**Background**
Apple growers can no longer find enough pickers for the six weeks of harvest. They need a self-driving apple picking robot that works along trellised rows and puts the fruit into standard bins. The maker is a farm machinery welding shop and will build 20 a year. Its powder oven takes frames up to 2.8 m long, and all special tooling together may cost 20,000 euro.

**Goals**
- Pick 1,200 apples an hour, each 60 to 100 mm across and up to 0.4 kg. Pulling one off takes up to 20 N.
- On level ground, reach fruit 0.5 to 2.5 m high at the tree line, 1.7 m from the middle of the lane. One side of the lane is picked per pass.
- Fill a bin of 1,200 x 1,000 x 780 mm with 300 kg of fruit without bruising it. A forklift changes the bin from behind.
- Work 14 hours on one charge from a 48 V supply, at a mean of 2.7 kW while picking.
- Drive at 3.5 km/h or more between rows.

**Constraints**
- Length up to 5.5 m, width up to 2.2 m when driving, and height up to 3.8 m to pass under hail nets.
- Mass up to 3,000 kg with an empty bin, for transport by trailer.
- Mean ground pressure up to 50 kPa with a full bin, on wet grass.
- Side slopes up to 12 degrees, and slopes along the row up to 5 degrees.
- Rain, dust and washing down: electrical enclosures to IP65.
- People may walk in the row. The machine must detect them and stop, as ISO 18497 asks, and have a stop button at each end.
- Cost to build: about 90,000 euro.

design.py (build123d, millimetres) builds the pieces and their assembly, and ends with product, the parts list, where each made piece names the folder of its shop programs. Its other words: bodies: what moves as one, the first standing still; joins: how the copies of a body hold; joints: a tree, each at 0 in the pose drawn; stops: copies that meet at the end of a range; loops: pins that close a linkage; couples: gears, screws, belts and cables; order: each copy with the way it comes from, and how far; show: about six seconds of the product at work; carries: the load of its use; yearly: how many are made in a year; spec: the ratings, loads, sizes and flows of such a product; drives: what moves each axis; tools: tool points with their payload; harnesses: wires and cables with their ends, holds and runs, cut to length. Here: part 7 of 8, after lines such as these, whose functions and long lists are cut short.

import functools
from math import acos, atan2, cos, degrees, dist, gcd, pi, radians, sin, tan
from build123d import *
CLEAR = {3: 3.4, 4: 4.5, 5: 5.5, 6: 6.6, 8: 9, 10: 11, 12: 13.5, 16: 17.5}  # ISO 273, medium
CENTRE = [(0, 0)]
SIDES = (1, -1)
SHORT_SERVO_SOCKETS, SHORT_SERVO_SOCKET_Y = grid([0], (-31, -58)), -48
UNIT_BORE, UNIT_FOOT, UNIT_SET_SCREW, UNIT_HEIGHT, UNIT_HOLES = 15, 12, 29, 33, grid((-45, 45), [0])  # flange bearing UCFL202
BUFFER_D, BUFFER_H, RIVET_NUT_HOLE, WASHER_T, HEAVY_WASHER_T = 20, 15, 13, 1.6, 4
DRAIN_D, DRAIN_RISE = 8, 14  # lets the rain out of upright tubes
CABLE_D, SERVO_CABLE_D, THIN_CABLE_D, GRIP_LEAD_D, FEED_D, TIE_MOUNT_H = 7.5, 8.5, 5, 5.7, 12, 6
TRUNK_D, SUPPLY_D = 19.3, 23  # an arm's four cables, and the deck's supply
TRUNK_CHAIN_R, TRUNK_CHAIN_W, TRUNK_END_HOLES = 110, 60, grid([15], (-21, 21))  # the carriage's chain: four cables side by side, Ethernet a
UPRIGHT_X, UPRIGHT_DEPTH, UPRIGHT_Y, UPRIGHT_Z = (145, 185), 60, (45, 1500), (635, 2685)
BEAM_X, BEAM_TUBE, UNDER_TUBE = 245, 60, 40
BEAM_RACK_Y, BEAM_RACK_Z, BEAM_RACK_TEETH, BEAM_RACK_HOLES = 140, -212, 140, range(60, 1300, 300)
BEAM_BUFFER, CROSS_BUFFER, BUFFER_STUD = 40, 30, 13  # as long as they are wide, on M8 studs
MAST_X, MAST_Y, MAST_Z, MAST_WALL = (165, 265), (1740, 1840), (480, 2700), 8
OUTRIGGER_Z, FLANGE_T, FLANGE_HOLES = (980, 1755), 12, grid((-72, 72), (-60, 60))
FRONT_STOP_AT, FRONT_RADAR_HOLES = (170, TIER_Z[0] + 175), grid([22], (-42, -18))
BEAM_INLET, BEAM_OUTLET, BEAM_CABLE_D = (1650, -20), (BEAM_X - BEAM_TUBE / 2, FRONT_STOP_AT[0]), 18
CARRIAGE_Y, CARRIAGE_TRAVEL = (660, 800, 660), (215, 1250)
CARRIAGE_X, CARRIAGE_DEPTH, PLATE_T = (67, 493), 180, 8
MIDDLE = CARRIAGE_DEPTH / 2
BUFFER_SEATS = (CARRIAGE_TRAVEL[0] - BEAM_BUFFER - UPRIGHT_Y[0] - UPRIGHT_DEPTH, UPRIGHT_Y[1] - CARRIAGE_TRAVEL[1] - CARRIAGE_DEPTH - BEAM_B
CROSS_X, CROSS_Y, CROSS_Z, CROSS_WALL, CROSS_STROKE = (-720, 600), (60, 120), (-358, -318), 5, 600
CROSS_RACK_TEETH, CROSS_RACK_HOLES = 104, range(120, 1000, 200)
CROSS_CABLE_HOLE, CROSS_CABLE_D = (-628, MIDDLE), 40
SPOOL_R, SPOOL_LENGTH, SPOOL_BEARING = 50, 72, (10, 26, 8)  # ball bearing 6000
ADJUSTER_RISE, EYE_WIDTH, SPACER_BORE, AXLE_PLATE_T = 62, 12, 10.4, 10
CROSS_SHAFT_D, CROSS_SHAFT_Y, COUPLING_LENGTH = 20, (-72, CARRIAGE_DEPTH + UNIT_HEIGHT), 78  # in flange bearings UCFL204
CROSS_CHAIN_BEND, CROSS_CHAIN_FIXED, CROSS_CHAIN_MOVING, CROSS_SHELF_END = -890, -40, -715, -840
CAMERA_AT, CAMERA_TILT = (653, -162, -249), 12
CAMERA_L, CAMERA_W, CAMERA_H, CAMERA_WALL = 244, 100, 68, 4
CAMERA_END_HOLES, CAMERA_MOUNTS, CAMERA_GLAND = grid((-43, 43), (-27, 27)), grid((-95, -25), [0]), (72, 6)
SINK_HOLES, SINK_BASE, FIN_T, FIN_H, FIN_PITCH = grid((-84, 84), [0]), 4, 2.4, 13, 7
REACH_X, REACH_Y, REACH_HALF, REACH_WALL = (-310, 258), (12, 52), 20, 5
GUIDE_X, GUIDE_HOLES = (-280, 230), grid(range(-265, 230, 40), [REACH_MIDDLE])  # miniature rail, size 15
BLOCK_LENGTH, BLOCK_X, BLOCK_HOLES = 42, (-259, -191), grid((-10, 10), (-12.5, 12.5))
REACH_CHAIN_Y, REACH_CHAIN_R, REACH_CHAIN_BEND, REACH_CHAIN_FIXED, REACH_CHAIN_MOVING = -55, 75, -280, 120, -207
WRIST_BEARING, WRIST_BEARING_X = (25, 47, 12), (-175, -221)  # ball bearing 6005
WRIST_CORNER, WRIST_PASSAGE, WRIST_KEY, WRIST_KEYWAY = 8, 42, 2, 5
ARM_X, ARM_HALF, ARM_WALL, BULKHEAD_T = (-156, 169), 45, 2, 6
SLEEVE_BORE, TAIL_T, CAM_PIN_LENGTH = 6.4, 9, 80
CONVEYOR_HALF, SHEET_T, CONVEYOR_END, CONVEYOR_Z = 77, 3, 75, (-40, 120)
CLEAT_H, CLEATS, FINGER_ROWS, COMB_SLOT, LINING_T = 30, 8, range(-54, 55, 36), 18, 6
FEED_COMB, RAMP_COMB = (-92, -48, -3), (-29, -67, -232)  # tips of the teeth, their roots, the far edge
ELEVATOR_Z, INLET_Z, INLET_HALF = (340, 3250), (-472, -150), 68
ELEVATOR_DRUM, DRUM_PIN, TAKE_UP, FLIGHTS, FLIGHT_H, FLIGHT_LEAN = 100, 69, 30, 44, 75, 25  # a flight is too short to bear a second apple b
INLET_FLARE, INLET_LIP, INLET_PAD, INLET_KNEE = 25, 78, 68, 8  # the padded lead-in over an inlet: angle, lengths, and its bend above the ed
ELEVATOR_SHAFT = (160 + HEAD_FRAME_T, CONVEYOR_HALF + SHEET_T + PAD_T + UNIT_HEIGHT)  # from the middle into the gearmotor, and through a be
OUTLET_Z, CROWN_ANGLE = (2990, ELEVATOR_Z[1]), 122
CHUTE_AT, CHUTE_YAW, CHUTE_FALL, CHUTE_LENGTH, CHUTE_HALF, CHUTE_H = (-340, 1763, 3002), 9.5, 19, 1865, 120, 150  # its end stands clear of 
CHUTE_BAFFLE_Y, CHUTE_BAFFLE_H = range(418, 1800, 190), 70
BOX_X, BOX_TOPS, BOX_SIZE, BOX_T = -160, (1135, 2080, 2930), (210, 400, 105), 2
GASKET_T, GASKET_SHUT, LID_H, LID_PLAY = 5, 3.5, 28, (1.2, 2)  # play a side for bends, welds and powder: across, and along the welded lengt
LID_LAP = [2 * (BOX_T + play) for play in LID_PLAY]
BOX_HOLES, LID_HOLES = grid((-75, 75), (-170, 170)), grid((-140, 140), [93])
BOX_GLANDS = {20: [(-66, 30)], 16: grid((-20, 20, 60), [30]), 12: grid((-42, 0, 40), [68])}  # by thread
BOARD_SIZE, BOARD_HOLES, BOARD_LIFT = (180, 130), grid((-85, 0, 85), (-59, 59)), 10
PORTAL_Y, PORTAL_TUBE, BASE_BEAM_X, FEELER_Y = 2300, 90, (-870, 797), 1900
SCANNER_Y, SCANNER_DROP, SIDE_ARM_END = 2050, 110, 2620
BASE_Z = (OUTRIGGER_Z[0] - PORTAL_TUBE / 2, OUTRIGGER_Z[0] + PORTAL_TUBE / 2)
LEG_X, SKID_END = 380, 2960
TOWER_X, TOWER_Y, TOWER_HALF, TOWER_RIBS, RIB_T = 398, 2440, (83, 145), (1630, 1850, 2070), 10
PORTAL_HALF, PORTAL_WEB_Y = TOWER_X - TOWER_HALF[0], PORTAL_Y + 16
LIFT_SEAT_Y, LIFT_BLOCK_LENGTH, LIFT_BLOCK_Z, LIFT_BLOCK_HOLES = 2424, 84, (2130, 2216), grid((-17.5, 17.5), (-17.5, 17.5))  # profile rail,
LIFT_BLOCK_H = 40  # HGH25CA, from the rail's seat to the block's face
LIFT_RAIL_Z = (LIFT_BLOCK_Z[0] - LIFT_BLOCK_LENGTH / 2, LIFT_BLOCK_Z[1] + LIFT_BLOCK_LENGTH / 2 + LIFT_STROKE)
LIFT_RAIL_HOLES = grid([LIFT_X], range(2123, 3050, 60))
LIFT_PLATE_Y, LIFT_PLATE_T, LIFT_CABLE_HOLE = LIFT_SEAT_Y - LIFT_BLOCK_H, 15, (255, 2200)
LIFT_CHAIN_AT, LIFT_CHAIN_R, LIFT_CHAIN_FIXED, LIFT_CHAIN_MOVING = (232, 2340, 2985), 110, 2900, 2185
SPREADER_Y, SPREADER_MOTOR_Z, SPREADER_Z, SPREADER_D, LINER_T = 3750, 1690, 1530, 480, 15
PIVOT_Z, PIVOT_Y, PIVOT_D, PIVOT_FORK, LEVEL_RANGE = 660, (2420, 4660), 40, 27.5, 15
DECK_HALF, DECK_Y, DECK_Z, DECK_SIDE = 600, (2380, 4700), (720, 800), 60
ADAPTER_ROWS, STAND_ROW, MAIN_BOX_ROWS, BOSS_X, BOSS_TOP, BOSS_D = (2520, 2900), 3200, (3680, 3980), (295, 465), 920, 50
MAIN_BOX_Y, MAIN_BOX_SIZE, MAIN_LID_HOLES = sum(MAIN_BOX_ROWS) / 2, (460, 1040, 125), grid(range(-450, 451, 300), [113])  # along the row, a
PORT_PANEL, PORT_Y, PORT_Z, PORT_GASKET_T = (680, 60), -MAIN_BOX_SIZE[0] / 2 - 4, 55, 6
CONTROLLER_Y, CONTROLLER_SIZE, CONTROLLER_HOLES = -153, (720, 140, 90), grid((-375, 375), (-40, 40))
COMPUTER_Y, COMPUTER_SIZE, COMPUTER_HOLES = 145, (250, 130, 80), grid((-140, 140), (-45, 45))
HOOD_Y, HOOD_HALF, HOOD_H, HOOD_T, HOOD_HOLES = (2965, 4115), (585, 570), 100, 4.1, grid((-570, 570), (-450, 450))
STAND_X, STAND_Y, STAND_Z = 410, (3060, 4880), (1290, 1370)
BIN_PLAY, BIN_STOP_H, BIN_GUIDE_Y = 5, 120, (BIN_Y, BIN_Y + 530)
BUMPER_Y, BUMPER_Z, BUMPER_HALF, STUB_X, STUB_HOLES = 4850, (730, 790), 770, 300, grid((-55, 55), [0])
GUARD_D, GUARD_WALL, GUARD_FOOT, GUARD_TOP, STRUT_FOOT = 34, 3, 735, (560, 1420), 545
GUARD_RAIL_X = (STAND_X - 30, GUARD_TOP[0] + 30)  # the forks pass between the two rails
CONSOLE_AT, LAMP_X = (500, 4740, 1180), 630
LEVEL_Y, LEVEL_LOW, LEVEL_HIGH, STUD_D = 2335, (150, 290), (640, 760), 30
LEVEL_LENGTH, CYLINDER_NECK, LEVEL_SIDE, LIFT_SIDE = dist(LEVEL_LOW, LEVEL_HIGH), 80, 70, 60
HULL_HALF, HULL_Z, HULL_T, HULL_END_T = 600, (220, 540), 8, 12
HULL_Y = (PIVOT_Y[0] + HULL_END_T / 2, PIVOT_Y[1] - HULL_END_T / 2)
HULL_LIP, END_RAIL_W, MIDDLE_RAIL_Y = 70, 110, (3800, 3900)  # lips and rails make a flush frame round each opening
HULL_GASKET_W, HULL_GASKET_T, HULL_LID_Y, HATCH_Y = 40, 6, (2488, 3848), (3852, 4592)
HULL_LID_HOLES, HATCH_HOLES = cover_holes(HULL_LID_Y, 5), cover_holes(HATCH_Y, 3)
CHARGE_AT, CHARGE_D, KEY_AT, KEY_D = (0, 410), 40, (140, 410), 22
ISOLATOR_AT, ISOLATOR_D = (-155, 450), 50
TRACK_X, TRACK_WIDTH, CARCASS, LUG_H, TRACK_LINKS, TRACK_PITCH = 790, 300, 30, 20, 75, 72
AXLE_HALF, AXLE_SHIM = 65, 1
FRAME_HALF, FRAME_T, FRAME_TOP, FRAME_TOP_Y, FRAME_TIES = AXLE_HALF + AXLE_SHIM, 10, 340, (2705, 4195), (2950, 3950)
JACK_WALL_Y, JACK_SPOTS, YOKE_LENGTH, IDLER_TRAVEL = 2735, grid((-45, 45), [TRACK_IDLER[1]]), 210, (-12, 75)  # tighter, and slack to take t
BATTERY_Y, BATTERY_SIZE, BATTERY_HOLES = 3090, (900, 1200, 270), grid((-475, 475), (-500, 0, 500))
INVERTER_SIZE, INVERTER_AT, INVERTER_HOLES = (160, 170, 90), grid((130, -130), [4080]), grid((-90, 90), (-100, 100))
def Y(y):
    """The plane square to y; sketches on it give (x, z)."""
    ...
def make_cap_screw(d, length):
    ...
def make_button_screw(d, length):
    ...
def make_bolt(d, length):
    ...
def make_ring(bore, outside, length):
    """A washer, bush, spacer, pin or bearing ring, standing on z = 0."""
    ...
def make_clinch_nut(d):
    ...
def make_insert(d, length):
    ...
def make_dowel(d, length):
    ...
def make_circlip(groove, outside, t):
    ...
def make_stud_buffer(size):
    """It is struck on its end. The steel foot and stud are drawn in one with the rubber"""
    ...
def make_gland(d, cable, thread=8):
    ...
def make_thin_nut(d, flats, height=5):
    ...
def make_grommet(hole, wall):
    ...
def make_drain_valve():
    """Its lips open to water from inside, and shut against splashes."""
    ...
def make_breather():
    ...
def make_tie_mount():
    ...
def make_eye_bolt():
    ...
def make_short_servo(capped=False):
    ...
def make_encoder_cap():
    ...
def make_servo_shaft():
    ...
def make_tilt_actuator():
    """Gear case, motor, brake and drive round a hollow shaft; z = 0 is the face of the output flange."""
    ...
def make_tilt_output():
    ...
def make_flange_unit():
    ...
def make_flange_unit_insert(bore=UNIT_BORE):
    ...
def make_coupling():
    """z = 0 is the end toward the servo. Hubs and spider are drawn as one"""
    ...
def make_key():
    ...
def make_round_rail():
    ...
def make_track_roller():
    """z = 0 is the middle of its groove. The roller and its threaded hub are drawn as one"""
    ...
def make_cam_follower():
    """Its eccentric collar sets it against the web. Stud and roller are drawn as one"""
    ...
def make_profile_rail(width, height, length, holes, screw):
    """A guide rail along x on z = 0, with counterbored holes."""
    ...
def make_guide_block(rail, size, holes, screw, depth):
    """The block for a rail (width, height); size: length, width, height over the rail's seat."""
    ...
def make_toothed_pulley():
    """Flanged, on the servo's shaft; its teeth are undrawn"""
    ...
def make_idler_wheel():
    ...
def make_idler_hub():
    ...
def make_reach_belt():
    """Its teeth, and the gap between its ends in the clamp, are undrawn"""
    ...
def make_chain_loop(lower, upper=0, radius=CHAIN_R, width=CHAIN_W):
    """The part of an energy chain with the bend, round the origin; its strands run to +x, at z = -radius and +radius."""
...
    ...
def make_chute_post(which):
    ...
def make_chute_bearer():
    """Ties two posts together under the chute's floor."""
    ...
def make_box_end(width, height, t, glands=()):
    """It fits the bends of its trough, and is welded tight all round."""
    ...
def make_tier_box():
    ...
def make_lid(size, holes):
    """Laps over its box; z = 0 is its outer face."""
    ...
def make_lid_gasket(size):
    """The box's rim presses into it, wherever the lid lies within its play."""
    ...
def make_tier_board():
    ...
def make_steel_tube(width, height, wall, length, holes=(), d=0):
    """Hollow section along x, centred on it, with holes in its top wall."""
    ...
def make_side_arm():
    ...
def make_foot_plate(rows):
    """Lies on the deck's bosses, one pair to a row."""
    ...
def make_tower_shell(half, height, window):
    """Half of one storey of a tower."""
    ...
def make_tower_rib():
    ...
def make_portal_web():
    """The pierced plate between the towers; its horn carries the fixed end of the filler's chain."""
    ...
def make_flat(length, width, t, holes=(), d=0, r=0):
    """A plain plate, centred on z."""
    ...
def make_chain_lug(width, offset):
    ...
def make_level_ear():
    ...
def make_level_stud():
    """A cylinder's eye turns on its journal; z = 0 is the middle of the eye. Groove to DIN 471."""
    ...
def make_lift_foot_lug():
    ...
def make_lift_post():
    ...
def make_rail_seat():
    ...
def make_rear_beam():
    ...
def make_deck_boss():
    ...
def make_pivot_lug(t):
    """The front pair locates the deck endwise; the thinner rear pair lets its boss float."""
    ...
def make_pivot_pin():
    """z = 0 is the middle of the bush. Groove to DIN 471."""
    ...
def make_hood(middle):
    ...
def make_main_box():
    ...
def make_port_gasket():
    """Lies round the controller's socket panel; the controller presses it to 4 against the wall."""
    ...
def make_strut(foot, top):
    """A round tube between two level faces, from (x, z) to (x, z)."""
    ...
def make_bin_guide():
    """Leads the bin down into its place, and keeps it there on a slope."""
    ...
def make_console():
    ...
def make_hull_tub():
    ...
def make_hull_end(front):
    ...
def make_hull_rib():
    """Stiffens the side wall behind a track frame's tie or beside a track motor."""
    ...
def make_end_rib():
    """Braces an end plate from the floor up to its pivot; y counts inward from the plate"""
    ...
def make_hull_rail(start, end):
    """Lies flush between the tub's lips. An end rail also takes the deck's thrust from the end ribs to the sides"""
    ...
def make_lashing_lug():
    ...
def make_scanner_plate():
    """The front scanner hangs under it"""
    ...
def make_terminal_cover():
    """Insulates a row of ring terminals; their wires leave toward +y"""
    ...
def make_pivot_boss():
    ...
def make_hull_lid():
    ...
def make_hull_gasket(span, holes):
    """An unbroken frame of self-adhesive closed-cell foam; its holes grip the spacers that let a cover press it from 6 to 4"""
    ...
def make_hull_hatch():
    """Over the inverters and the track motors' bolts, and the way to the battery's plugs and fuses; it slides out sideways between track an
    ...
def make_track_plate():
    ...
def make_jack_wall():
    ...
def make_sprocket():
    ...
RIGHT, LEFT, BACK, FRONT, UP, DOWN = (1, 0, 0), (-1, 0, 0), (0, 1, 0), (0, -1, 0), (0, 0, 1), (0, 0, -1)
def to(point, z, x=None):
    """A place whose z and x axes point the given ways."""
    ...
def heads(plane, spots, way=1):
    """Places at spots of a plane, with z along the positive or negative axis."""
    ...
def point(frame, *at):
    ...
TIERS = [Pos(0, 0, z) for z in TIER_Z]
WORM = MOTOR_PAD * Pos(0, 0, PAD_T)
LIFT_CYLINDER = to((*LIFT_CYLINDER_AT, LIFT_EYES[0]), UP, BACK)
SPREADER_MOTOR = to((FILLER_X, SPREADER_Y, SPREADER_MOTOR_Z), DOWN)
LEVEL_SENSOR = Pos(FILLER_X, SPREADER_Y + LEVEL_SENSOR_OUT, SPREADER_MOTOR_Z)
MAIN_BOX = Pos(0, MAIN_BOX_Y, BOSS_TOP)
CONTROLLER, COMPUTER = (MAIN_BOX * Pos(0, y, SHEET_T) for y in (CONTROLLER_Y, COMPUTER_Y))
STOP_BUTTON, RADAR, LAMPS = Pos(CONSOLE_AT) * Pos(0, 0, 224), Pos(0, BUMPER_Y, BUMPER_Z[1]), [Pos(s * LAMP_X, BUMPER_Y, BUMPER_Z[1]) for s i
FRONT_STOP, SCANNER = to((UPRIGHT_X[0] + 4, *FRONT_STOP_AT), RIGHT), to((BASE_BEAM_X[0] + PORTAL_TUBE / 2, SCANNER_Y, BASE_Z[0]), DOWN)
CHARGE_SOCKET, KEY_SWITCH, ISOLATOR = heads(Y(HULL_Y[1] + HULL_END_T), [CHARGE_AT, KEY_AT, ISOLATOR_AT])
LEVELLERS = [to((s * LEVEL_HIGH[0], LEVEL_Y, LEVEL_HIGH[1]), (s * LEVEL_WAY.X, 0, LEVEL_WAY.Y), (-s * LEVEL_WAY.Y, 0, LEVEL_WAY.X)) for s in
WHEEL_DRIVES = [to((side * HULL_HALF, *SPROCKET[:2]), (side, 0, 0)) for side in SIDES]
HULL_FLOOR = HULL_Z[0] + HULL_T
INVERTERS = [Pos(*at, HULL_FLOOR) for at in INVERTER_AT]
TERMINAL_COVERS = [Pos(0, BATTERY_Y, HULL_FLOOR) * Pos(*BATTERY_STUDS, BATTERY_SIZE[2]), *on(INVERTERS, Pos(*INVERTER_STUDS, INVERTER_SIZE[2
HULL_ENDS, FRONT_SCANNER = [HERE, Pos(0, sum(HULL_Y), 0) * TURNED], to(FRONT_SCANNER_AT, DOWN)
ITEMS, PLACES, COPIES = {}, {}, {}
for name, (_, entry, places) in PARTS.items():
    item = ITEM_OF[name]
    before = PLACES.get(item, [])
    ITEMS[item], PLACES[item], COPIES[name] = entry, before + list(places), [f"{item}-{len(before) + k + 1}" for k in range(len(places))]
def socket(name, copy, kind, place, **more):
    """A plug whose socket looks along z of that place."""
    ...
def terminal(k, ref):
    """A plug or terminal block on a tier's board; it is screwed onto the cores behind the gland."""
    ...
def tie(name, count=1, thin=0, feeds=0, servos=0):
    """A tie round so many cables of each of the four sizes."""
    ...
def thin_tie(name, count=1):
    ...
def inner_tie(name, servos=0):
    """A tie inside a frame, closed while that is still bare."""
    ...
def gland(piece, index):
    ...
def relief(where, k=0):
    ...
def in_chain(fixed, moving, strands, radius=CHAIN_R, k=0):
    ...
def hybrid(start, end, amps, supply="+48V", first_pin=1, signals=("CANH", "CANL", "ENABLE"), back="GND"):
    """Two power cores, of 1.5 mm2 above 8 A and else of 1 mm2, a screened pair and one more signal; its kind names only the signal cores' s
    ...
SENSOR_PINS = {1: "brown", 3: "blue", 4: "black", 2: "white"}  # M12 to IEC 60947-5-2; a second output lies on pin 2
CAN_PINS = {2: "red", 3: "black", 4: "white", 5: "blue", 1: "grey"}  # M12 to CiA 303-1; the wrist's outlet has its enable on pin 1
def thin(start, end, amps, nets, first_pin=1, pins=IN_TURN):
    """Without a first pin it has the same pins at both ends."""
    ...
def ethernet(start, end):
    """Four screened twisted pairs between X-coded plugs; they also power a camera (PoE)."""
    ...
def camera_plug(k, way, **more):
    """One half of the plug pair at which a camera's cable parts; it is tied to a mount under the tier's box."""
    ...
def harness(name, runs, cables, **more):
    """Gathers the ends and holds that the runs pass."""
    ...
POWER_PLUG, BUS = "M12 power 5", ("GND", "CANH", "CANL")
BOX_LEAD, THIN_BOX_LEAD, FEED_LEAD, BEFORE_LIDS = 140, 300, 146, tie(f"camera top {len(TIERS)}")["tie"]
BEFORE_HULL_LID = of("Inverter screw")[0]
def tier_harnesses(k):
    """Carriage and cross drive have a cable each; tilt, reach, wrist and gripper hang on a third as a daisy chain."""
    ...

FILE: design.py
def carrier_harnesses():
    port = lambda x, kind, name="controller", **more: socket(name, "Vehicle controller-1", kind, MAIN_BOX * to((x, PORT_Y, PORT_Z), FRONT), keyed="coding pins", **more)
    on_cylinder = lambda name, copy, place, side, **more: socket(name, copy, POWER_PLUG, place * to((-side / 2, 0, CYLINDER_NECK + 25), LEFT), **more)
    leveller = lambda k: on_cylinder("leveller", f"Level cylinder-{k + 1}", LEVELLERS[k], LEVEL_SIDE)
    cylinder_cable = lambda end, net, amps, pin: hybrid("controller", end, amps, f"{net}_A", pin, (f"{net}_5V", f"{net}_POS", f"{net}_0V"), f"{net}_B")
    tiers, stop_nets = range(len(TIERS)), lambda where: [f"{where}_STOP_{pin}" for pin in ("1A", "1B", "2A", "2B")]
    left = [tie(f"left hood {k}", 4, 4, 3, 1) for k in (1, 2, 3)]
    right = [tie(f"right hood {k}", count, 3, servos=1) for k, count in ((1, 2), (2, 2), (3, 1))]
    forks, base_beam, root = [tie("column", 4, 3, 3), tie("riser 1", 3, 2, 2), tie("riser 3", 2, 1, 1)], tie("base beam", 4, 4, 3), thin_tie("front lead 3", 2)
    in_beam = lambda y, x=BEAM_OUTLET[0], z=-BEAM_TUBE / 2: point(TIERS[0], x, y, z)
    into_beam = [in_beam(BEAM_INLET[0] + dy, BEAM_X - BEAM_TUBE + dx, BEAM_INLET[1]) for dx, dy in ((-45, 12), (-10, 0), (8, 0), (32, -18))] + [in_beam(y) for y in (1560, 900, 300)]

    def to_box(k):
        """A tier's feed, its bus and its camera's cable leave the loom."""
        foot, lead_in = BOX_TOPS[k] - BOX_SIZE[1], [] if k else [[-310, 1590, 850]]
        return [[forks[k], 325 if k else 605, *lead_in, *([[-280, 1555, foot - 170]] if k else [[-365, 1550, 680], [-295, 1550, 615]]), gland("Feed gland", k), FEED_LEAD, terminal(k, "J1")],
                [forks[k], 340 if k else 515, *lead_in, *([[-272, 1540, foot - 170]] if k else [[-310, 1520, 700], [-255, 1512, 650]]), gland("Thin box gland", 3 * k), THIN_BOX_LEAD, terminal(k, "J8")],
                [forks[k], 230 if k else 500, *lead_in, [-292, 1572, foot - 190] if k else [-320, 1575, 660], camera_plug(k, LEFT, mates=f"Arm trunk {k + 1}.camera plug {k + 1}")]]

    lamp = lambda k: socket(f"lamp {k + 1}", f"Warning lamp-{k + 1}", "lead", LAMPS[k] * to((0, -30, 15), FRONT))
    behind = lambda piece, place: socket(piece.lower(), f"{piece}-1", "lead", place * to((0, 0, -45), DOWN))
    supply_cores = [("CONTACTOR_A", "brown", 0.3), ("CONTACTOR_B", "blue", 0.3), ("CANH", "yellow", 0.05), ("CANL", "green", 0.05), *2 * [("+48V", "red 16 mm2", 52)], *2 * [("GND", "black 16 mm2", 52)]]
    looms = [
        harness("Picker loom", [{"via": [port(-60, "heavy-duty 32", amps=16), 390, left[0]], "cover": "ties"}, [port(-160, "heavy-duty 6", "feeds", amps=35, mm2=6), 355, left[0]],
                                *[[port(-225 - 28 * k, "M12 8", f"camera port {k + 1}"), 375 + 5 * k, left[0]] for k in tiers],
                                {"via": [left[0], 340, left[1], 340, left[2], 225, base_beam, 640, forks[0], 545, forks[1], 435, tie("riser 2", 2, 1, 1), 445, forks[2], 465, tie("riser 4"), 535,
                                         socket("elevator", "Elevator gearmotor-1", POWER_PLUG, WORM * to((-198, -58, 52), LEFT), exit=DOWN)], "cover": "ties"},
                                [left[2], 515, [-240, 2390, 905], [-400, 2335, 860], leveller(1)], *[run for k in tiers for run in to_box(k)],
                                [base_beam, 265, [-250, 2260, 945], thin_tie("scanner lead 1"), 260, thin_tie("scanner lead 2"), 350, socket("scanner", "Safety scanner-1", "M12 4", SCANNER * to((0, -55, SCANNER_DROP + 35), FRONT))]],
                [*[{"kind": "2x6 cable", "d": FEED_D, "from": "feeds", "to": f"board {k + 1} J1", "cores": [["+48V", str(2 * k + 1), "1", "brown", 26], ["GND", str(2 * k + 2), "2", "blue", 26]]} for k in tiers],
                 *[thin("controller", f"board {k + 1} J8", 0.1, ("ENABLE", *BUS), 4 * k + 1) for k in tiers], *[ethernet(f"camera port {k + 1}", f"camera plug {k + 1}") for k in tiers],
                 hybrid("controller", "elevator", 4.2, first_pin=16), cylinder_cable("leveller", "LEFT", 8.4, 21), thin("controller", "scanner", 0.2, ("SENSOR48", "GND", "OSSD_2", "OSSD_1"), 26, SENSOR_PINS)], after=BEFORE_LIDS),
        harness("Filler loom", [{"via": [port(200, "heavy-duty 32", amps=16, fitted_in_place=True), 355, right[0], 340, right[1], 340, right[2]], "cover": "ties"},
                                [right[2], 310, [235, 2450, 980], tie("tower 1"), 365, tie("tower 2"), 300,
                                 tie("portal beam"), 320, tie("portal web 1"), 355, tie("portal web 2"), 330, tie("portal web 3"), 195, relief("portal")],
                                in_chain("portal", "filler", 2 * LIFT_CHAIN_AT[2] - LIFT_CHAIN_FIXED - LIFT_CHAIN_MOVING, LIFT_CHAIN_R),
                                [relief("filler"), 104, inner_tie("lift plate"), 470, [232, 2350, 2150], [LIFT_CABLE_HOLE[0], LIFT_PLATE_Y, LIFT_CABLE_HOLE[1]], tie("boom 1"), 355, tie("boom 2"), 355, tie("boom 3"), 355, tie("boom 4"), 335,
                                 [90, 3735, 2180], tie("channel"), 290, socket("spreader", "Spreader motor-1", POWER_PLUG, SPREADER_MOTOR * heads(Y(SHORT_SERVO_SOCKET_Y), SHORT_SERVO_SOCKETS, -1)[1], exit=UP)],
                                [right[2], 515, [240, 2390, 905], [400, 2335, 860], leveller(0)],
                                [right[2], 285, [175, 2400, 870], thin_tie("deck front"), 460, [150, 2385, 580], [280, 2392, 500], thin_tie("hull front"), 155,
                                 socket("front scanner", "Front safety scanner-1", "M12 4", FRONT_SCANNER * to((-55, 0, 40), LEFT), exit=BACK)],
                                [right[2], 245, thin_tie("front lead 1", 2), 295, thin_tie("front lead 2", 2), 340, [105, 1860, 930], root],
                                [root, 1715, *into_beam, socket("front radar", "Front radar-1", "lead", to(in_beam(83), BACK))],
                                [root, 1870, *into_beam, in_beam(BEAM_OUTLET[1] + 15, z=-30), in_beam(BEAM_OUTLET[1], z=-8), in_beam(BEAM_OUTLET[1], z=20),
                                 socket("front stop", "Emergency stop button-2", "M12 4", FRONT_STOP * to((0, 0, -40), DOWN), exit=DOWN, fitted_in_place=True)],
                                [right[1], 655, [215, 2520, 1130], [205, 2410, 1170], on_cylinder("lift", "Lift cylinder-1", LIFT_CYLINDER, LIFT_SIDE, exit=RIGHT)]],
                [hybrid("controller", "spreader", 1.3), cylinder_cable("leveller", "RIGHT", 8.4, 6), cylinder_cable("lift", "LIFT", 1.3, 11),
                 thin("controller", "front stop", 0.05, stop_nets("FRONT"), 16), thin("controller", "front radar", 0.1, ("SENSOR48", *BUS), 20),
                 thin("controller", "front scanner", 0.2, ("SENSOR48", "GND", "FRONT_OSSD_2", "FRONT_OSSD_1"), 24, SENSOR_PINS)]),
        harness("Rear loom", [{"via": [port(-318, "M23 12"), 190, thin_tie("hood corner", 4), 445, [-560, 3455, 925], [-600, 3530, 850], thin_tie("deck side 1", 4), 310, thin_tie("deck side 2", 4), 310, thin_tie("deck side 3", 4), 310,
                               thin_tie("deck side 4", 4), 355, [-570, 4790, 715], thin_tie("bumper 1", 3), 290, thin_tie("bumper 2", 3), 290, thin_tie("bumper 3", 2), 280, thin_tie("bumper 4", 2), 735,
                               [480, 4790, 730], [500, 4745, 900], socket("stop button", "Emergency stop button-1", "M12 4", STOP_BUTTON * to((0, 0, -40), DOWN))], "cover": "ties"},
                              [thin_tie("deck side 4", 4), 215, lamp(1)], [thin_tie("bumper 4", 2), 345, [560, 4790, 715], [620, 4765, 775], lamp(0)],
                              [thin_tie("bumper 2", 3), 250, [-40, 4812, 720], socket("radar", "Radar-1", "M12 5", RADAR * to((0, -20, 45), FRONT), exit=DOWN)]],
                [thin("controller", "stop button", 0.05, stop_nets("REAR")), thin("controller", "radar", 0.1, ("SENSOR48", *BUS), 5, CAN_PINS),
                 *[thin("controller", f"lamp {k + 1}", 0.1, ("LAMP", "GND"), 9 + 2 * k) for k in (0, 1)]]),
        harness("Level sensor lead", [[socket("spreader", "Spreader motor-1", "M12 5", SPREADER_MOTOR * heads(Y(SHORT_SERVO_SOCKET_Y), SHORT_SERVO_SOCKETS, -1)[0]), 235,
                                       socket("level sensor", "Level sensor-1", "M12 5", LEVEL_SENSOR * Pos(0, 0, 40), exit=FRONT)]], [thin("spreader", "level sensor", 0.05, ("+48V", *BUS), None, CAN_PINS)]),
        # One round jacket, on which glands and plugs seal, holds four cores of 16 mm2 and two screened pairs; its kind names only the signal cores' size
        harness("Deck supply", [[port(50, "M40 8", fitted_in_place=True), 500, [20, 3250, 1050], gland("Supply gland", 0), 895, [0, 3230, 660], [0, 3650, 670], gland("Supply gland", 1), 186,
                                 socket("battery", "Battery-1", "M40 8", to((0, BATTERY_Y + BATTERY_SIZE[1] / 2, 350), BACK), exit=UP, keyed="coding pins")]],
                [{"kind": "8x0.5 silicone flex cable", "d": SUPPLY_D, "from": "controller", "to": "battery", "cores": [[net, str(k + 1), str(k + 1), colour, amps] for k, (net, colour, amps) in enumerate(supply_cores)]}], after=BEFORE_LIDS),
        harness("Charge lead", [{"via": [socket("battery", "Battery-1", "M40 8", to((90, BATTERY_Y + BATTERY_SIZE[1] / 2, CHARGE_AT[1]), BACK), keyed="coding pins"), 580, tie("hull floor", 4), 380,
                                         behind("Charge socket", CHARGE_SOCKET)], "cover": "braid"}, {"via": [tie("hull floor", 4), 412, behind("Key switch", KEY_SWITCH)], "cover": "braid"}], [], after=BEFORE_HULL_LID,
                wires=[*[[net, f"battery.{pin + 6}", f"charge socket.{pin}", f"16 mm2 {colour} silicone", 60] for net, pin, colour in (("CHARGE48", 1, "red"), ("GND", 2, "black"))],
                       *[[f"KEY_{pole}", f"battery.{pin}", f"key switch.{pin}", "0.75 mm2 white", 0.3] for pin, pole in zip((1, 2), "AB")]]),
        harness("Isolator leads", [[socket("battery", "Battery-1", "ring M10", TERMINAL_COVERS[0] * to((0, 0, 0), BACK), pitch=40), 985,
                                    behind("Battery isolator", ISOLATOR) | {"pitch": 22}]], [], after=BEFORE_HULL_LID,
                wires=[[net, f"battery.{pin}", f"battery isolator.{pin}", "95 mm2 red silicone", 284] for pin, net in ((1, "CELLS48"), (2, "MAIN48"))]),
        harness("Computer network", [[socket("controller", "Vehicle controller-1", "M12 8", CONTROLLER * to((60, CONTROLLER_SIZE[1] / 2, 45), BACK)), 84,
                                      socket("computer", "Computer-1", "M12 8", COMPUTER * to((60, -COMPUTER_SIZE[1] / 2, 45), FRONT))]], [ethernet("controller", "computer")], after=BEFORE_LIDS),
        harness("Computer link", [[socket("controller", "Vehicle controller-1", "M12 5", CONTROLLER * to((0, CONTROLLER_SIZE[1] / 2, 45), BACK)), 86,
                                   socket("computer", "Computer-1", "M12 5", COMPUTER * to((0, -COMPUTER_SIZE[1] / 2, 45), FRONT))]],
                [thin("controller", "computer", 1.3, ("+48V", *BUS), None, CAN_PINS)], after=BEFORE_LIDS),
    ]
    for k, (side, s) in enumerate(zip(("Right", "Left"), SIDES)):
        inverter = lambda kind, x, way, **more: socket("inverter", f"Traction inverter-{k + 1}", kind, INVERTERS[k] * to((s * x, way[1] * INVERTER_SIZE[1] / 2, 50), way), **more)
        battery = lambda kind, x: socket("battery", "Battery-1", kind, to((INVERTER_AT[k][0] + s * x, BATTERY_Y + BATTERY_SIZE[1] / 2, HULL_FLOOR + 50), BACK), keyed="length of the lead")
        motor = lambda y: socket("motor", f"Track motor-{k + 1}", "lead", WHEEL_DRIVES[k] * to((y, 0, -270), DOWN))
        looms += [
            harness(f"{side} traction supply", [[battery("SB175", -30), 205, inverter("SB175", -30, FRONT)]], [], after=BEFORE_HULL_LID,
                    wires=[[net, f"battery.{pin}", f"inverter.{pin}", f"25 mm2 {colour} silicone", 90] for net, pin, colour in (("TRACTION48", 1, "red"), ("GND", 2, "black"))]),
            harness(f"{side} traction bus", [[battery("M12 5", 45), 235, inverter("M12 5", 45, FRONT)]], [thin("battery", "inverter", 0.1, ("KEY", *BUS), None, CAN_PINS)], after=BEFORE_HULL_LID),
            harness(f"{side} track motor lead", [{"via": [socket("inverter", f"Traction inverter-{k + 1}", "ring M8", TERMINAL_COVERS[k + 1] * to((0, 0, 0), BACK), pitch=35), 455, motor(0)], "cover": "braid"}], [],
                    after=BEFORE_HULL_LID, wires=[[f"PHASE_{phase}", f"inverter.{pin}", f"motor.{pin}", "25 mm2 orange silicone", 80] for pin, phase in zip((1, 2, 3), "UVW")]),
            harness(f"{side} track motor signals", [{"via": [inverter("M12 8", 45, BACK), 340, motor(-55)], "cover": "braid"}],
                    [thin("inverter", "motor", 0.05, ("ENCODER_5V", "ENCODER_0V", "ENCODER_A", "ENCODER_B"))], after=BEFORE_HULL_LID,
                    wires=[[f"BRAKE_{pole}", f"inverter.{pin}", f"motor.{pin}", "0.34 mm2 white", 0.8] for pin, pole in zip((5, 6), "AB")]),
        ]
    return looms

# Supply rails, all from the 48 V battery behind its 300 A main fuse and the isolator on the hull's rear. Currents are those of all motors at their rated watts.
#   TRACTION48  2 x 90 A through the battery's contactor, each fused 100 A: an inverter for each track motor, with its brake output and encoder input
#   +48V        104 A to the vehicle controller on two pairs of 16 mm2, each fused 63 A in the battery. Its outputs feed the tier boards (26 A, fused 30 A),
#               the elevator's drive (4.2 A), fused 10 A, the spreader's drive with the level sensor (1.3 A) and the computer, each fused 3 A; three bridges
#               drive the level cylinders (limited to 12 A) and the lift cylinder (3 A), and read their potentiometers
#   SENSOR48    fused 1 A, to both radars and both scanners; LAMP likewise
#   CARRIAGE48, CROSS48  8.4 A each from a tier board, fused 10 A: one servo with its drive, brake and encoder; 15 A for tenths of a second at peak force
#   ARM48       7.6 A, fused 10 A, on 1 mm2: the drives, brakes and encoders built into the tilt, reach and wrist motors
#   GRIP48      0.5 A from the wrist drive's outlet, fused 2 A, to the grip motor
#   BELT48      1.3 A, fused 3 A, to the drum motor; AUX48, fused 0.5 A, feeds the board's own logic and the fruit sensor
#   CHARGE48    60 A from the socket on the hull's rear, fused 63 A, through the battery's management; the key switch beside it wakes the battery
# All drives take their orders over CAN. Each camera has its own Ethernet cable to the controller's switch, which powers it and passes its images to the computer.
# The two channels of each stop button and of each scanner end at the controller, which then drops ENABLE (safe torque off, brakes on), its own power
# outputs and the battery's contactor. The front scanner guards the arms' side and the path ahead at shin height, the other the far side and the path.
# The controller switches their fields with the lowest arm's place, so that they leave out that arm and nothing more.
HARNESSES = carrier_harnesses() + [loom for k in range(len(TIERS)) for loom in tier_harnesses(k)]


def placed(name, piece):
    return [place * piece for place in PLACES[name]]


if __name__ == "__main__":
    assembly = Compound(children=[
        *placed("Hull tub", make_hull_tub()),  # Hull tub
        *placed("Hull front", make_hull_end(True)),  # Hull front
        *placed("Hull rear", make_hull_end(False)),  # Hull rear
        *placed("Hull rib", make_hull_rib()),  # Hull rib
        *placed("Hull end rib", make_end_rib()),  # Hull end rib
        *placed("Hull end rail", make_hull_rail(HULL_Y[0], HULL_Y[0] + END_RAIL_W)),  # Hull end rail
        *placed("Hull middle rail", make_hull_rail(*MIDDLE_RAIL_Y)),  # Hull middle rail
        *placed("Lashing lug", make_lashing_lug()),  # Lashing lug
        *placed("Scanner plate", make_scanner_plate()),  # Scanner plate
        *placed("Front safety scanner", make_front_scanner()),  # Front safety scanner
        *placed("Hull breather", make_breather()),  # Hull breather
        *placed("Drain valve", make_drain_valve()),  # Drain valve
        *placed("Stud doubler", make_ring(50.2, 130, HULL_END_T)),  # Stud doubler
        *placed("Pivot boss", make_pivot_boss()),  # Pivot boss
        *placed("Pivot bush", make_ring(PIVOT_D + 0.04, 46.06, 30)),  # Pivot bush
        *placed("Level stud", make_level_stud()),  # Level stud
        *placed("Stud circlip", make_circlip(28.6, 37, 1.5)),  # Stud circlip
        *placed("Frame tie", make_steel_tube(160, 80, 6, TRACK_X - FRAME_HALF - FRAME_T - HULL_HALF)),  # Frame tie
        *placed("Track frame plate", make_track_plate()),  # Track frame plate
        *placed("Track frame top", make_flat(2 * FRAME_HALF + FRAME_T, FRAME_TOP_Y[1] - FRAME_TOP_Y[0], 8)),  # Track frame top
        *placed("Jack wall", make_jack_wall()),  # Jack wall
        *placed("Jack lock nut", make_thin_nut(16, 24, 8)),  # Jack lock nut
        *placed("Jack screw", make_bolt(16, 120)),  # Jack screw
        *placed("Road wheel axle", make_wheel_axle()),  # Road wheel axle
        *placed("Road wheel", make_road_wheel()),  # Road wheel
        *placed("Idler yoke", make_wheel_axle(YOKE_LENGTH)),  # Idler yoke
        *placed("Track idler", make_track_idler()),  # Track idler
        *placed("Axle shim", make_ring(17, 56, AXLE_SHIM)),  # Axle shim
        *placed("Track motor", make_wheel_drive()),  # Track motor
        *placed("Track motor hub", make_wheel_hub()),  # Track motor hub
        *placed("Track motor bolt with thread lock", make_cap_screw(12, 25)),  # Track motor bolt with thread lock
        *placed("Sprocket", make_sprocket()),  # Sprocket
        *placed("Rubber track", make_track()),  # Rubber track
        *placed("Battery", make_battery()),  # Battery
        *placed("Traction inverter", make_inverter()),  # Traction inverter
        *placed("Terminal cover", make_terminal_cover()),  # Terminal cover
        *placed("Charge socket", make_panel_unit(CHARGE_D, 35)),  # Charge socket
        *placed("Charge socket nut", make_thin_nut(CHARGE_D, 46)),  # Charge socket nut
        *placed("Key switch", make_panel_unit(KEY_D, 18)),  # Key switch
        *placed("Key switch nut", make_thin_nut(KEY_D, 27)),  # Key switch nut
        *placed("Battery isolator", make_panel_unit(ISOLATOR_D, 45)),  # Battery isolator
        *placed("Isolator nut", make_thin_nut(ISOLATOR_D, 60)),  # Isolator nut
        *placed("Hull lid", make_hull_lid()),  # Hull lid
        *placed("Hull lid gasket", make_hull_gasket(HULL_LID_Y, HULL_LID_HOLES)),  # Hull lid gasket
        *placed("Hull hatch", make_hull_hatch()),  # Hull hatch
        *placed("Hatch gasket", make_hull_gasket(HATCH_Y, HATCH_HOLES)),  # Hatch gasket
        *placed("Deck side", make_steel_tube(DECK_SIDE, 80, 5, DECK_Y[1] - DECK_Y[0], [y + dy - DECK_Y[0] for y in HOOD_Y for _, dy in HOOD_HOLES[:2]], 5)),  # Deck side
        *placed("Deck beam", make_steel_tube(80, 80, 5, 2 * (DECK_HALF - DECK_SIDE))),  # Deck beam
        *placed("Deck rear beam", make_rear_beam()),  # Deck rear beam
        *placed("Deck boss", make_deck_boss()),  # Deck boss
        *placed("Front pivot lug", make_pivot_lug(12)),  # Front pivot lug
        *placed("Rear pivot lug", make_pivot_lug(10)),  # Rear pivot lug
        *placed("Level ear", make_level_ear()),  # Level ear
        *placed("Pivot pin", make_pivot_pin()),  # Pivot pin
        *placed("Pivot circlip", make_circlip(37.5, 48, 1.75)),  # Pivot circlip
        *placed("Front hood", make_hood(HOOD_Y[0])),  # Front hood
        *placed("Rear hood", make_hood(HOOD_Y[1])),  # Rear hood
        *placed("Supply gland", make_gland(32, SUPPLY_D, 11)),  # Supply gland
        *placed("Supply gland nut", make_thin_nut(32, 41)),  # Supply gland nut
        *placed("Main box", make_main_box()),  # Main box
        *placed("Main box end", make_box_end(*MAIN_BOX_SIZE[::2], SHEET_T)),  # Main box end
        *placed("Port gasket", make_port_gasket()),  # Port gasket
        *placed("Main box lid", make_lid(MAIN_BOX_SIZE, MAIN_LID_HOLES)),  # Main box lid
        *placed("Main lid end", make_box_end(MAIN_BOX_SIZE[0] + LID_LAP[0], LID_H, BOX_T)),  # Main lid end
        *placed("Main box gasket", make_lid_gasket(MAIN_BOX_SIZE)),  # Main box gasket
        *placed("Vehicle controller", make_controller()),  # Vehicle controller
        *placed("Computer", make_flanged_unit(COMPUTER_SIZE, (300, 130), COMPUTER_HOLES)),  # Computer
        *placed("Level cylinder", make_cylinder(450, LEVEL_SIDE, STUD_D, 40)),  # Level cylinder
        *placed("Level cylinder rod", make_cylinder_rod(195, LEVEL_LENGTH, STUD_D, 40)),  # Level cylinder rod
        *placed("Stand foot", make_foot_plate([0])),  # Stand foot
        *placed("Stand post", make_steel_tube(50, 50, 4, STAND_Z[0] - BASE_Z[0])),  # Stand post
        *placed("Stand rail", make_steel_tube(60, 80, 4, STAND_Y[1] - STAND_Y[0])),  # Stand rail
        *placed("Stand cross rail", make_steel_tube(60, 80, 4, 2 * STAND_X - 60)),  # Stand cross rail
        *placed("Bin stop", make_steel_tube(40, 40, 3, BIN_STOP_H, [DRAIN_RISE], DRAIN_D)),  # Bin stop
        *placed("Stand ledge", make_flat(150, 900, 6, r=4)),  # Stand ledge
        *placed("Bin guide", make_bin_guide()),  # Bin guide
        *placed("Stand strut", make_strut((STRUT_FOOT, BUMPER_Z[1]), (STAND_X, STAND_Z[0]))),  # Stand strut
        *placed("Guard strut", make_strut((GUARD_FOOT, BUMPER_Z[1]), GUARD_TOP)),  # Guard strut
        *placed("Guard rail", make_steel_tube(50, 30, 3, GUARD_RAIL_X[1] - GUARD_RAIL_X[0])),  # Guard rail
        *placed("Guard post", make_steel_tube(40, 40, 3, GUARD_TOP[1] - STAND_Z[1])),  # Guard post
        *placed("Bumper", make_steel_tube(60, 60, 5, 2 * BUMPER_HALF, [BUMPER_HALF + x for x in (-LAMP_X, 0, LAMP_X)], RIVET_NUT_HOLE)),  # Bumper
        *placed("Bumper stub", make_steel_tube(60, 40, 4, BUMPER_Y - 30 - DECK_Y[1] - 12)),  # Bumper stub
        *placed("Stub plate", make_flat(150, 60, 12, STUB_HOLES, 12, r=8)),  # Stub plate
        *placed("Console", make_console()),  # Console
        *placed("Console top", make_flat(124, 124, 4, CENTRE, 16.4, r=8)),  # Console top
        *placed("Emergency stop button", make_stop_button()),  # Emergency stop button
        *placed("Stop button nut", make_thin_nut(16, 22)),  # Stop button nut
        *placed("Warning lamp", make_lamp()),  # Warning lamp
        *placed("Radar", make_radar()),  # Radar
        *placed("Fruit bin", make_bin()),  # Fruit bin
        *placed("Base beam", make_steel_tube(PORTAL_TUBE, PORTAL_TUBE, 5, BASE_BEAM_X[1] - BASE_BEAM_X[0] - PORTAL_TUBE)),  # Base beam
        *placed("Side arm", make_side_arm()),  # Side arm
        *placed("Arm lug", make_flat(70, 32, 10, r=6)),  # Arm lug
        *placed("Safety scanner", make_scanner()),  # Safety scanner
        *placed("Skid", make_steel_tube(120, PORTAL_TUBE, 5, SKID_END - PORTAL_Y - PORTAL_TUBE)),  # Skid
        *placed("Skid plate", make_foot_plate([0, ADAPTER_ROWS[1] - ADAPTER_ROWS[0]])),  # Skid plate
        *placed("Tower leg", make_steel_tube(120, 200, 5, TOWER_RIBS[0] - BASE_Z[1])),  # Tower leg
        *placed("Tower collar", make_tower_shell((64, 104), 110, (40, 30))),  # Tower collar
        *placed("Tower rib", make_tower_rib()),  # Tower rib
        *placed("Tower shell", make_tower_shell(TOWER_HALF, TOWER_RIBS[1] - TOWER_RIBS[0] - RIB_T, (110, 150))),  # Tower shell
        *placed("Portal beam", make_steel_tube(PORTAL_TUBE, PORTAL_TUBE, 5, 2 * PORTAL_HALF)),  # Portal beam
        *placed("Portal web", make_portal_web()),  # Portal web
        *placed("Portal web rib", make_flat(2 * PORTAL_HALF, 34, RIB_T)),  # Portal web rib
        *placed("Outrigger", make_steel_tube(PORTAL_TUBE, PORTAL_TUBE, 5, PORTAL_Y - MAST_Y[1] - 2 * FLANGE_T)),  # Outrigger
        *placed("Outrigger flange", make_joint_flange()),  # Outrigger flange
        *placed("Lift foot lug", make_lift_foot_lug()),  # Lift foot lug
        *placed("Lift post", make_lift_post()),  # Lift post
        *placed("Lift post cap", make_flat(104, 156, 6, r=12)),  # Lift post cap
        *placed("Portal chain lug", make_chain_lug(48, 0)),  # Portal chain lug
        *placed("Upright", make_upright()),  # Upright
        *placed("Beam tube", make_beam_tube(BEAM_TUBE)),  # Beam tube
        *placed("Under tube", make_beam_tube(UNDER_TUBE)),  # Under tube
        *placed("Low gusset", make_gusset("low")),  # Low gusset
        *placed("Middle gusset", make_gusset("middle")),  # Middle gusset
        *placed("Top gusset", make_gusset("top")),  # Top gusset
        *placed("Low strap", make_strap("low")),  # Low strap
        *placed("Middle strap", make_strap("middle")),  # Middle strap
        *placed("Top strap", make_strap("top")),  # Top strap
        *placed("Beam web", make_beam_web()),  # Beam web
        *placed("Beam cap", make_beam_cap()),  # Beam cap
        *placed("Root gusset", make_root_gusset()),  # Root gusset
        *placed("Root web", make_root_web()),  # Root web
        *placed("Front buffer seat", make_buffer_seat(BUFFER_SEATS[0])),  # Front buffer seat
        *placed("Rear buffer seat", make_buffer_seat(BUFFER_SEATS[1])),  # Rear buffer seat
        *placed("Chain shelf", make_chain_shelf()),  # Chain shelf
        *placed("Stop plate", make_flat(2 * (FRONT_STOP_AT[0] - UPRIGHT_Y[0] - UPRIGHT_DEPTH), 70, 4, CENTRE, 16.4)),  # Stop plate
        *placed("Mast", make_mast()),  # Mast
        *placed("Mast flange", make_joint_flange()),  # Mast flange
        *placed("Column stay", make_column_stay()),  # Column stay
        *placed("Round rail", make_round_rail()),  # Round rail
        *placed("Beam rack", make_rack(BEAM_RACK_TEETH, BEAM_RACK_HOLES)),  # Beam rack
        *placed("Wear strip", make_wear_strip()),  # Wear strip
        *placed("Wear strip screw", make_button_screw(4, 8)),  # Wear strip screw
        *placed("Beam buffer", make_stud_buffer(BEAM_BUFFER)),  # Beam buffer
        *placed("Beam grommet", make_grommet(BEAM_CABLE_D, 3)),  # Beam grommet
        *placed("Front radar", make_front_radar()),  # Front radar
        *placed("Carriage plate", make_carriage_plate()),  # Carriage plate
        *placed("Carriage roof", make_carriage_roof()),  # Carriage roof
        *placed("End wall", make_end_wall()),  # End wall
        *placed("Cable grommet", make_grommet(20, PLATE_T)),  # Cable grommet
        *placed("Horn", make_horn()),  # Horn
        *placed("Drive wall", make_drive_wall()),  # Drive wall
        *placed("Drive plate", make_drive_plate()),  # Drive plate
        *placed("Roller plate", make_roller_plate()),  # Roller plate
        *placed("Cage side", make_cage_side()),  # Cage side
        *placed("Cage flange", make_cage_flange()),  # Cage flange
        *placed("Adjuster bracket", make_adjuster_bracket()),  # Adjuster bracket
        *placed("Camera arm", make_camera_arm()),  # Camera arm
        *placed("Grooved roller", make_track_roller()),  # Grooved roller
        *placed("Cam follower", make_cam_follower()),  # Cam follower
        *placed("Carriage pinion", make_pinion(True)),  # Carriage pinion
        *placed("Coupling", make_coupling()),  # Coupling
        *placed("Cross shaft", make_cross_shaft()),  # Cross shaft
        *placed("Cross shaft key", make_key()),  # Cross shaft key
        *placed("Cross pinion", make_pinion(False)),  # Cross pinion
        *placed("Cross pinion pin", make_dowel(6, 32)),  # Cross pinion pin
        *placed("Pinion bearing", make_flange_unit()),  # Pinion bearing
        *placed("Pinion bearing insert", make_flange_unit_insert(CROSS_SHAFT_D)),  # Pinion bearing insert
        *placed("Roller bearing", make_flange_unit()),  # Roller bearing
        *placed("Roller bearing insert", make_flange_unit_insert()),  # Roller bearing insert
        *placed("Top roller shaft", make_shaft(CARRIAGE_DEPTH + 2 * UNIT_HEIGHT)),  # Top roller shaft
        *placed("Top roller", make_top_roller()),  # Top roller
        *placed("Top roller sleeve", make_ring(15.2, 20, 60)),  # Top roller sleeve
        *placed("Spool", make_spool()),  # Spool
        *placed("Spool bearing outer ring", make_ring(15.2, *SPOOL_BEARING[1:])),  # Spool bearing outer ring
        *placed("Spool bearing inner ring", make_ring(SPOOL_BEARING[0], 15.1, SPOOL_BEARING[2])),  # Spool bearing inner ring
        *placed("Spool inner spacer", make_ring(SPACER_BORE, 15, SPOOL_LENGTH - 2 * SPOOL_BEARING[2])),  # Spool inner spacer
        *placed("Spool outer spacer", make_ring(SPACER_BORE, 15, MIDDLE - PLATE_T - SPOOL_LENGTH / 2)),  # Spool outer spacer
        *placed("Spool axle plate", make_axle_plate()),  # Spool axle plate
        *placed("Eye bolt", make_eye_bolt()),  # Eye bolt
        *placed("Adjuster lock nut", make_thin_nut(10, 16)),  # Adjuster lock nut
        *placed("Spool axle", make_spool_axle()),  # Spool axle
        *placed("Chain post", make_chain_post()),  # Chain post
        *placed("Camera case", make_camera_case()),  # Camera case
        *placed("Camera heat sink", make_heat_sink(180, 23, SINK_HOLES)),  # Camera heat sink
        *placed("Camera gasket", make_camera_gasket()),  # Camera gasket
        *placed("Camera back", make_heat_sink(CAMERA_H, 7, [spot[::-1] for spot in CAMERA_END_HOLES])),  # Camera back
        *placed("Camera bezel", make_camera_bezel()),  # Camera bezel
        *placed("Camera window", make_camera_window()),  # Camera window
        *placed("Camera module", make_camera_module()),  # Camera module
        *placed("Camera spacer", make_ring(8, 20, -CAMERA_AT[1] - CAMERA_W / 2 - 6)),  # Camera spacer
        *placed("Camera screw", make_cap_screw(6, 120)),  # Camera screw
        *placed("Cross rail", make_cross_rail()),  # Cross rail
        *placed("Cross chain shelf", make_cross_chain_shelf()),  # Cross chain shelf
        *placed("Cross rack", make_rack(CROSS_RACK_TEETH, CROSS_RACK_HOLES)),  # Cross rack
        *placed("Cross rack washer", make_ring(6.4, 12, WASHER_T)),  # Cross rack washer
        *placed("Cross rail grommet", make_grommet(CROSS_CABLE_D, CROSS_WALL)),  # Cross rail grommet
        *placed("Cross buffer lug", make_cross_buffer_lug()),  # Cross buffer lug
        *placed("Cross buffer", make_stud_buffer(CROSS_BUFFER)),  # Cross buffer
        *placed("Tilt hanger", make_tilt_hanger()),  # Tilt hanger
        *placed("Tilt actuator", make_tilt_actuator()),  # Tilt actuator
        *placed("Tilt actuator output", make_tilt_output()),  # Tilt actuator output
        *placed("Tilt actuator screw", make_cap_screw(5, 25)),  # Tilt actuator screw
        *placed("Slant plate", make_slant_plate()),  # Slant plate
        *placed("Slant bolt", make_cap_screw(6, 25)),  # Slant bolt
        *placed("Reach beam", make_reach_beam()),  # Reach beam
        *placed("Reach end plate", make_reach_end_plate()),  # Reach end plate
        *placed("Reach motor plate", make_reach_motor_plate()),  # Reach motor plate
        *placed("Reach chain bracket", make_reach_chain_bracket()),  # Reach chain bracket
        *placed("Reach guide rail", make_profile_rail(15, 10, GUIDE_X[1] - GUIDE_X[0], [x - GUIDE_X[0] for x, _ in GUIDE_HOLES], 3)),  # Reach guide rail
        *placed("Reach guide screw", make_cap_screw(3, 10)),  # Reach guide screw
        *placed("Reach servo", make_short_servo()),  # Reach servo
        *placed("Reach servo encoder cap", make_encoder_cap()),  # Reach servo encoder cap
        *placed("Reach servo shaft", make_servo_shaft()),  # Reach servo shaft
        *placed("Reach pulley", make_toothed_pulley()),  # Reach pulley
        *placed("Reach idler", make_idler_wheel()),  # Reach idler
        *placed("Reach idler hub", make_idler_hub()),  # Reach idler hub
        *placed("Reach idler screw", make_cap_screw(8, 80)),  # Reach idler screw
        *placed("Reach idler sleeve", make_ring(8.4, 20, 2 * (REACH_HALF - REACH_WALL))),  # Reach idler sleeve
        *placed("Reach belt", make_reach_belt()),  # Reach belt
        *placed("Reach guide block", make_guide_block((15, 10), (BLOCK_LENGTH, 32, 16), BLOCK_HOLES, 3, 4)),  # Reach guide block
        *placed("Slider plate", make_slider_plate()),  # Slider plate
        *placed("Slider guard", make_slider_guard()),  # Slider guard
        *placed("Slider washer", make_ring(3.2, 7, 0.5)),  # Slider washer
        *placed("Belt clamp", make_belt_clamp()),  # Belt clamp
        *placed("Belt clamp screw", make_cap_screw(4, 30)),  # Belt clamp screw
        *placed("Wrist housing", make_wrist_housing()),  # Wrist housing
        *placed("Wrist bearing outer ring", make_ring(32.1, *WRIST_BEARING[1:])),  # Wrist bearing outer ring
        *placed("Wrist bearing inner ring", make_ring(WRIST_BEARING[0], 32, WRIST_BEARING[2])),  # Wrist bearing inner ring
        *placed("Wrist spacer", make_ring(WRIST_PASSAGE, WRIST_BEARING[1] - 0.2, WRIST_BEARING_X[0] - WRIST_BEARING_X[1] - WRIST_BEARING[2])),  # Wrist spacer
        *placed("Wrist motor", make_wrist_motor()),  # Wrist motor
        *placed("Wrist motor shaft", make_wrist_motor_shaft()),  # Wrist motor shaft
        *placed("Wrist shaft", make_wrist_shaft()),  # Wrist shaft
        *placed("Wrist circlip", make_circlip(23.9, 30, 1.2)),  # Wrist circlip
        *placed("Tool dowel", make_dowel(6, 12)),  # Tool dowel
        *placed("Arm bulkhead", make_arm_bulkhead()),  # Arm bulkhead
        *placed("Arm tube", make_arm_tube()),  # Arm tube
        *placed("Grip bracket", make_grip_bracket()),  # Grip bracket
        *placed("Grip motor", make_grip_motor()),  # Grip motor
        *placed("Grip rod", make_grip_rod()),  # Grip rod
        *placed("Clevis", make_clevis()),  # Clevis
        *placed("Clevis insert", make_insert(4, 8)),  # Clevis insert
        *placed("Cam pin", make_dowel(6, CAM_PIN_LENGTH)),  # Cam pin
        *placed("Jaw sleeve", make_ring(SLEEVE_BORE, 10, 2 * (ARM_HALF - ARM_WALL))),  # Jaw sleeve
        *placed("Jaw pivot screw", make_cap_screw(6, 100)),  # Jaw pivot screw
        *placed("Jaw root", make_jaw_root()),  # Jaw root
        *placed("Jaw insert", make_insert(6, 12)),  # Jaw insert
        *placed("Jaw blade", make_jaw_blade()),  # Jaw blade
        *placed("Finger", make_finger()),  # Finger
        *placed("Finger cup", make_cup()),  # Finger cup
        *placed("Carriage chain loop", make_carriage_chain(CARRIAGE_Y[0], Keep.BOTTOM)),  # Carriage chain loop
        *placed("Carriage chain strand", make_carriage_chain(CARRIAGE_Y[0], Keep.TOP)),  # Carriage chain strand
        *placed("Middle carriage chain loop", make_carriage_chain(CARRIAGE_Y[1], Keep.BOTTOM)),  # Middle carriage chain loop
        *placed("Middle carriage chain strand", make_carriage_chain(CARRIAGE_Y[1], Keep.TOP)),  # Middle carriage chain strand
        *placed("Cross chain loop", make_chain_loop(CROSS_CHAIN_MOVING - CROSS_CHAIN_BEND, CROSS_CHAIN_FIXED - CROSS_CHAIN_BEND - CROSS_STROKE)),  # Cross chain loop
        *placed("Cross chain strand", make_chain_strand(CROSS_STROKE)),  # Cross chain strand
        *placed("Reach chain loop", make_chain_loop(REACH_CHAIN_MOVING - REACH_CHAIN_BEND, 0, REACH_CHAIN_R)),  # Reach chain loop
        *placed("Reach chain strand", make_chain_strand(REACH_CHAIN_FIXED - REACH_CHAIN_BEND)),  # Reach chain strand
        *placed("Filler chain loop", make_chain_loop(LIFT_CHAIN_AT[2] - LIFT_CHAIN_FIXED, 0, LIFT_CHAIN_R)),  # Filler chain loop
        *placed("Filler chain strand", make_chain_strand(LIFT_CHAIN_AT[2] - LIFT_CHAIN_MOVING)),  # Filler chain strand
        *placed("Trunk chain end", make_chain_end(TRUNK_D, TRUNK_CHAIN_W, TRUNK_END_HOLES)),  # Trunk chain end
        *placed("Chain end", make_chain_end(CABLE_D)),  # Chain end
        *placed("Chain end screw", make_button_screw(5, 8)),  # Chain end screw
        *placed("Tie mount", make_tie_mount()),  # Tie mount
        *placed("Conveyor side", make_conveyor_side()),  # Conveyor side
        *placed("Conveyor bed", make_conveyor_bed()),  # Conveyor bed
        *placed("Bed runner", make_bed_runner()),  # Bed runner
        *placed("Conveyor end", make_conveyor_end()),  # Conveyor end
        *placed("Conveyor lining", make_conveyor_lining()),  # Conveyor lining
        *placed("Feed comb", make_comb(FEED_COMB, -SHEET_T)),  # Feed comb
        *placed("Feed comb pad", make_comb(FEED_COMB, LINING_T)),  # Feed comb pad
        *placed("Ramp comb", make_comb(RAMP_COMB, -SHEET_T)),  # Ramp comb
        *placed("Ramp comb pad", make_comb(RAMP_COMB, LINING_T)),  # Ramp comb pad
        *placed("Tray rib", make_tray_rib()),  # Tray rib
        *placed("Catch tray", make_tray()),  # Catch tray
        *placed("Tray pad", make_tray_pad()),  # Tray pad
        *placed("Tray inner lining", make_tray_lining("inner")),  # Tray inner lining
        *placed("Tray front lining", make_tray_lining("front")),  # Tray front lining
        *placed("Tray outer lining", make_tray_lining("outer")),  # Tray outer lining
        *placed("Tray back lining", make_tray_lining("back")),  # Tray back lining
        *placed("Drum motor", make_drum_axle(True)),  # Drum motor
        *placed("Drum motor shell", make_drum_shell()),  # Drum motor shell
        *placed("Tail drum axle", make_drum_axle(False)),  # Tail drum axle
        *placed("Tail drum", make_drum_shell()),  # Tail drum
        *placed("Tail plate", make_tail_plate()),  # Tail plate
        *placed("Tier belt", make_tier_belt()),  # Tier belt
        *placed("Counting gate", make_gate()),  # Counting gate
        *placed("Gate cover", make_gate_cover()),  # Gate cover
        *placed("Fruit sensor", make_fruit_sensor()),  # Fruit sensor
        *placed("Sensor nut", make_thin_nut(12, 17)),  # Sensor nut
        *placed("Column front", make_column_wall(True)),  # Column front
        *placed("Column back", make_column_wall(False)),  # Column back
        *placed("Clinch nut M5", make_clinch_nut(5)),  # Clinch nut M5
        *placed("Column inlet side", make_column_side(True)),  # Column inlet side
        *placed("Inlet lip", make_inlet_lip()),  # Inlet lip
        *placed("Inlet lip pad", make_flat(2 * INLET_HALF - 8, INLET_PAD, LINING_T, r=3)),  # Inlet lip pad

        *placed("Column outlet side", make_column_side(False)),  # Column outlet side
        *placed("Column crown", make_column_crown()),  # Column crown
        *placed("Outlet hood", make_outlet_hood()),  # Outlet hood
        *placed("Outlet floor", make_outlet_floor(-SHEET_T)),  # Outlet floor
        *placed("Outlet floor pad", make_outlet_floor(LINER_T)),  # Outlet floor pad
        *placed("Outlet hood pad", make_flat(2 * CONVEYOR_HALF - 4, OUTLET_Z[1] - OUTLET_Z[0] - 8, LINER_T, r=3)),  # Outlet hood pad
        *placed("Bearing pad", make_bearing_pad()),  # Bearing pad
        *placed("Head frame", make_head_frame()),  # Head frame
        *placed("Motor pad", make_motor_pad()),  # Motor pad
        *placed("Take-up washer", make_ring(8.4, 16, WASHER_T)),  # Take-up washer
        *placed("Take-up bolt", make_bolt(8, 40)),  # Take-up bolt
        *placed("Elevator drum", make_elevator_drum()),  # Elevator drum
        *placed("Elevator drum pin", make_dowel(5, 40)),  # Elevator drum pin
        *placed("Elevator foot shaft", make_shaft(2 * ELEVATOR_SHAFT[1], ELEVATOR_SHAFT[1] + DRUM_PIN)),  # Elevator foot shaft
        *placed("Elevator head shaft", make_shaft(sum(ELEVATOR_SHAFT), ELEVATOR_SHAFT[0] + DRUM_PIN)),  # Elevator head shaft
        *placed("Elevator gearmotor", make_worm_gearmotor()),  # Elevator gearmotor
        *placed("Elevator gearmotor output", make_ring(UNIT_BORE, 30, 74.9)),  # Elevator gearmotor output
        *placed("Elevator gearmotor screw", make_bolt(6, 16)),  # Elevator gearmotor screw
        *placed("Elevator belt", make_elevator_belt()),  # Elevator belt
        *placed("Chute", make_chute()),  # Chute
        *placed("Chute liner", make_chute_liner()),  # Chute liner
        *placed("Chute wall liner", make_flat(CHUTE_LENGTH - 60, CHUTE_BAFFLE_H, LINING_T, r=3)),  # Chute wall liner
        *placed("Chute baffle", make_chute_baffle()),  # Chute baffle
        *placed("Short chute post", make_chute_post("short")),  # Short chute post
        *placed("Stub chute post", make_chute_post("stub")),  # Stub chute post
        *placed("Upper chute bearer", make_chute_bearer()),  # Upper chute bearer
        *placed("Long chute post", make_chute_post("long")),  # Long chute post
        *placed("Left chute post", make_chute_post("left")),  # Left chute post
        *placed("Lower chute bearer", make_chute_bearer()),  # Lower chute bearer
        *placed("Chute screw", make_button_screw(6, 55)),  # Chute screw
        *placed("Chute post sleeve", make_ring(CLEAR[6], 12, 34)),  # Chute post sleeve
        *placed("Tier box", make_tier_box()),  # Tier box
        *placed("Tier box top", make_box_end(*BOX_SIZE[::2], BOX_T)),  # Tier box top
        *placed("Tier box bottom", make_box_end(*BOX_SIZE[::2], BOX_T, BOX_GLANDS)),  # Tier box bottom
        *placed("Tier box washer", make_ring(5.7, 10, 1)),  # Tier box washer
        *placed("Tier box lid", make_lid(BOX_SIZE, LID_HOLES)),  # Tier box lid
        *placed("Tier lid end", make_box_end(BOX_SIZE[0] + LID_LAP[0], LID_H, BOX_T)),  # Tier lid end
        *placed("Tier box gasket", make_lid_gasket(BOX_SIZE)),  # Tier box gasket
        *placed("Thin box gland", make_gland(12, THIN_CABLE_D)),  # Thin box gland
        *placed("Thin box gland nut", make_thin_nut(12, 17)),  # Thin box gland nut
        *placed("Feed gland", make_gland(20, FEED_D)),  # Feed gland
        *placed("Feed gland nut", make_thin_nut(20, 26)),  # Feed gland nut
        *placed("Board standoff", make_ring(3, 4.2, BOARD_LIFT)),  # Board standoff
        *placed("Tier board", make_tier_board()),  # Tier board
        *placed("Board screw", make_cap_screw(3, 6)),  # Board screw
        *placed("Lift rail seat", make_rail_seat()),  # Lift rail seat
        *placed("Lift guide rail", make_profile_rail(23, 22, LIFT_RAIL_Z[1] - LIFT_RAIL_Z[0], [z - LIFT_RAIL_Z[0] for _, z in LIFT_RAIL_HOLES], 6)),  # Lift guide rail
        *placed("Lift guide screw", make_cap_screw(6, 30)),  # Lift guide screw
        *placed("Lift guide block", make_guide_block((23, 22), (LIFT_BLOCK_LENGTH, 48, LIFT_BLOCK_H), LIFT_BLOCK_HOLES, 6, 8)),  # Lift guide block
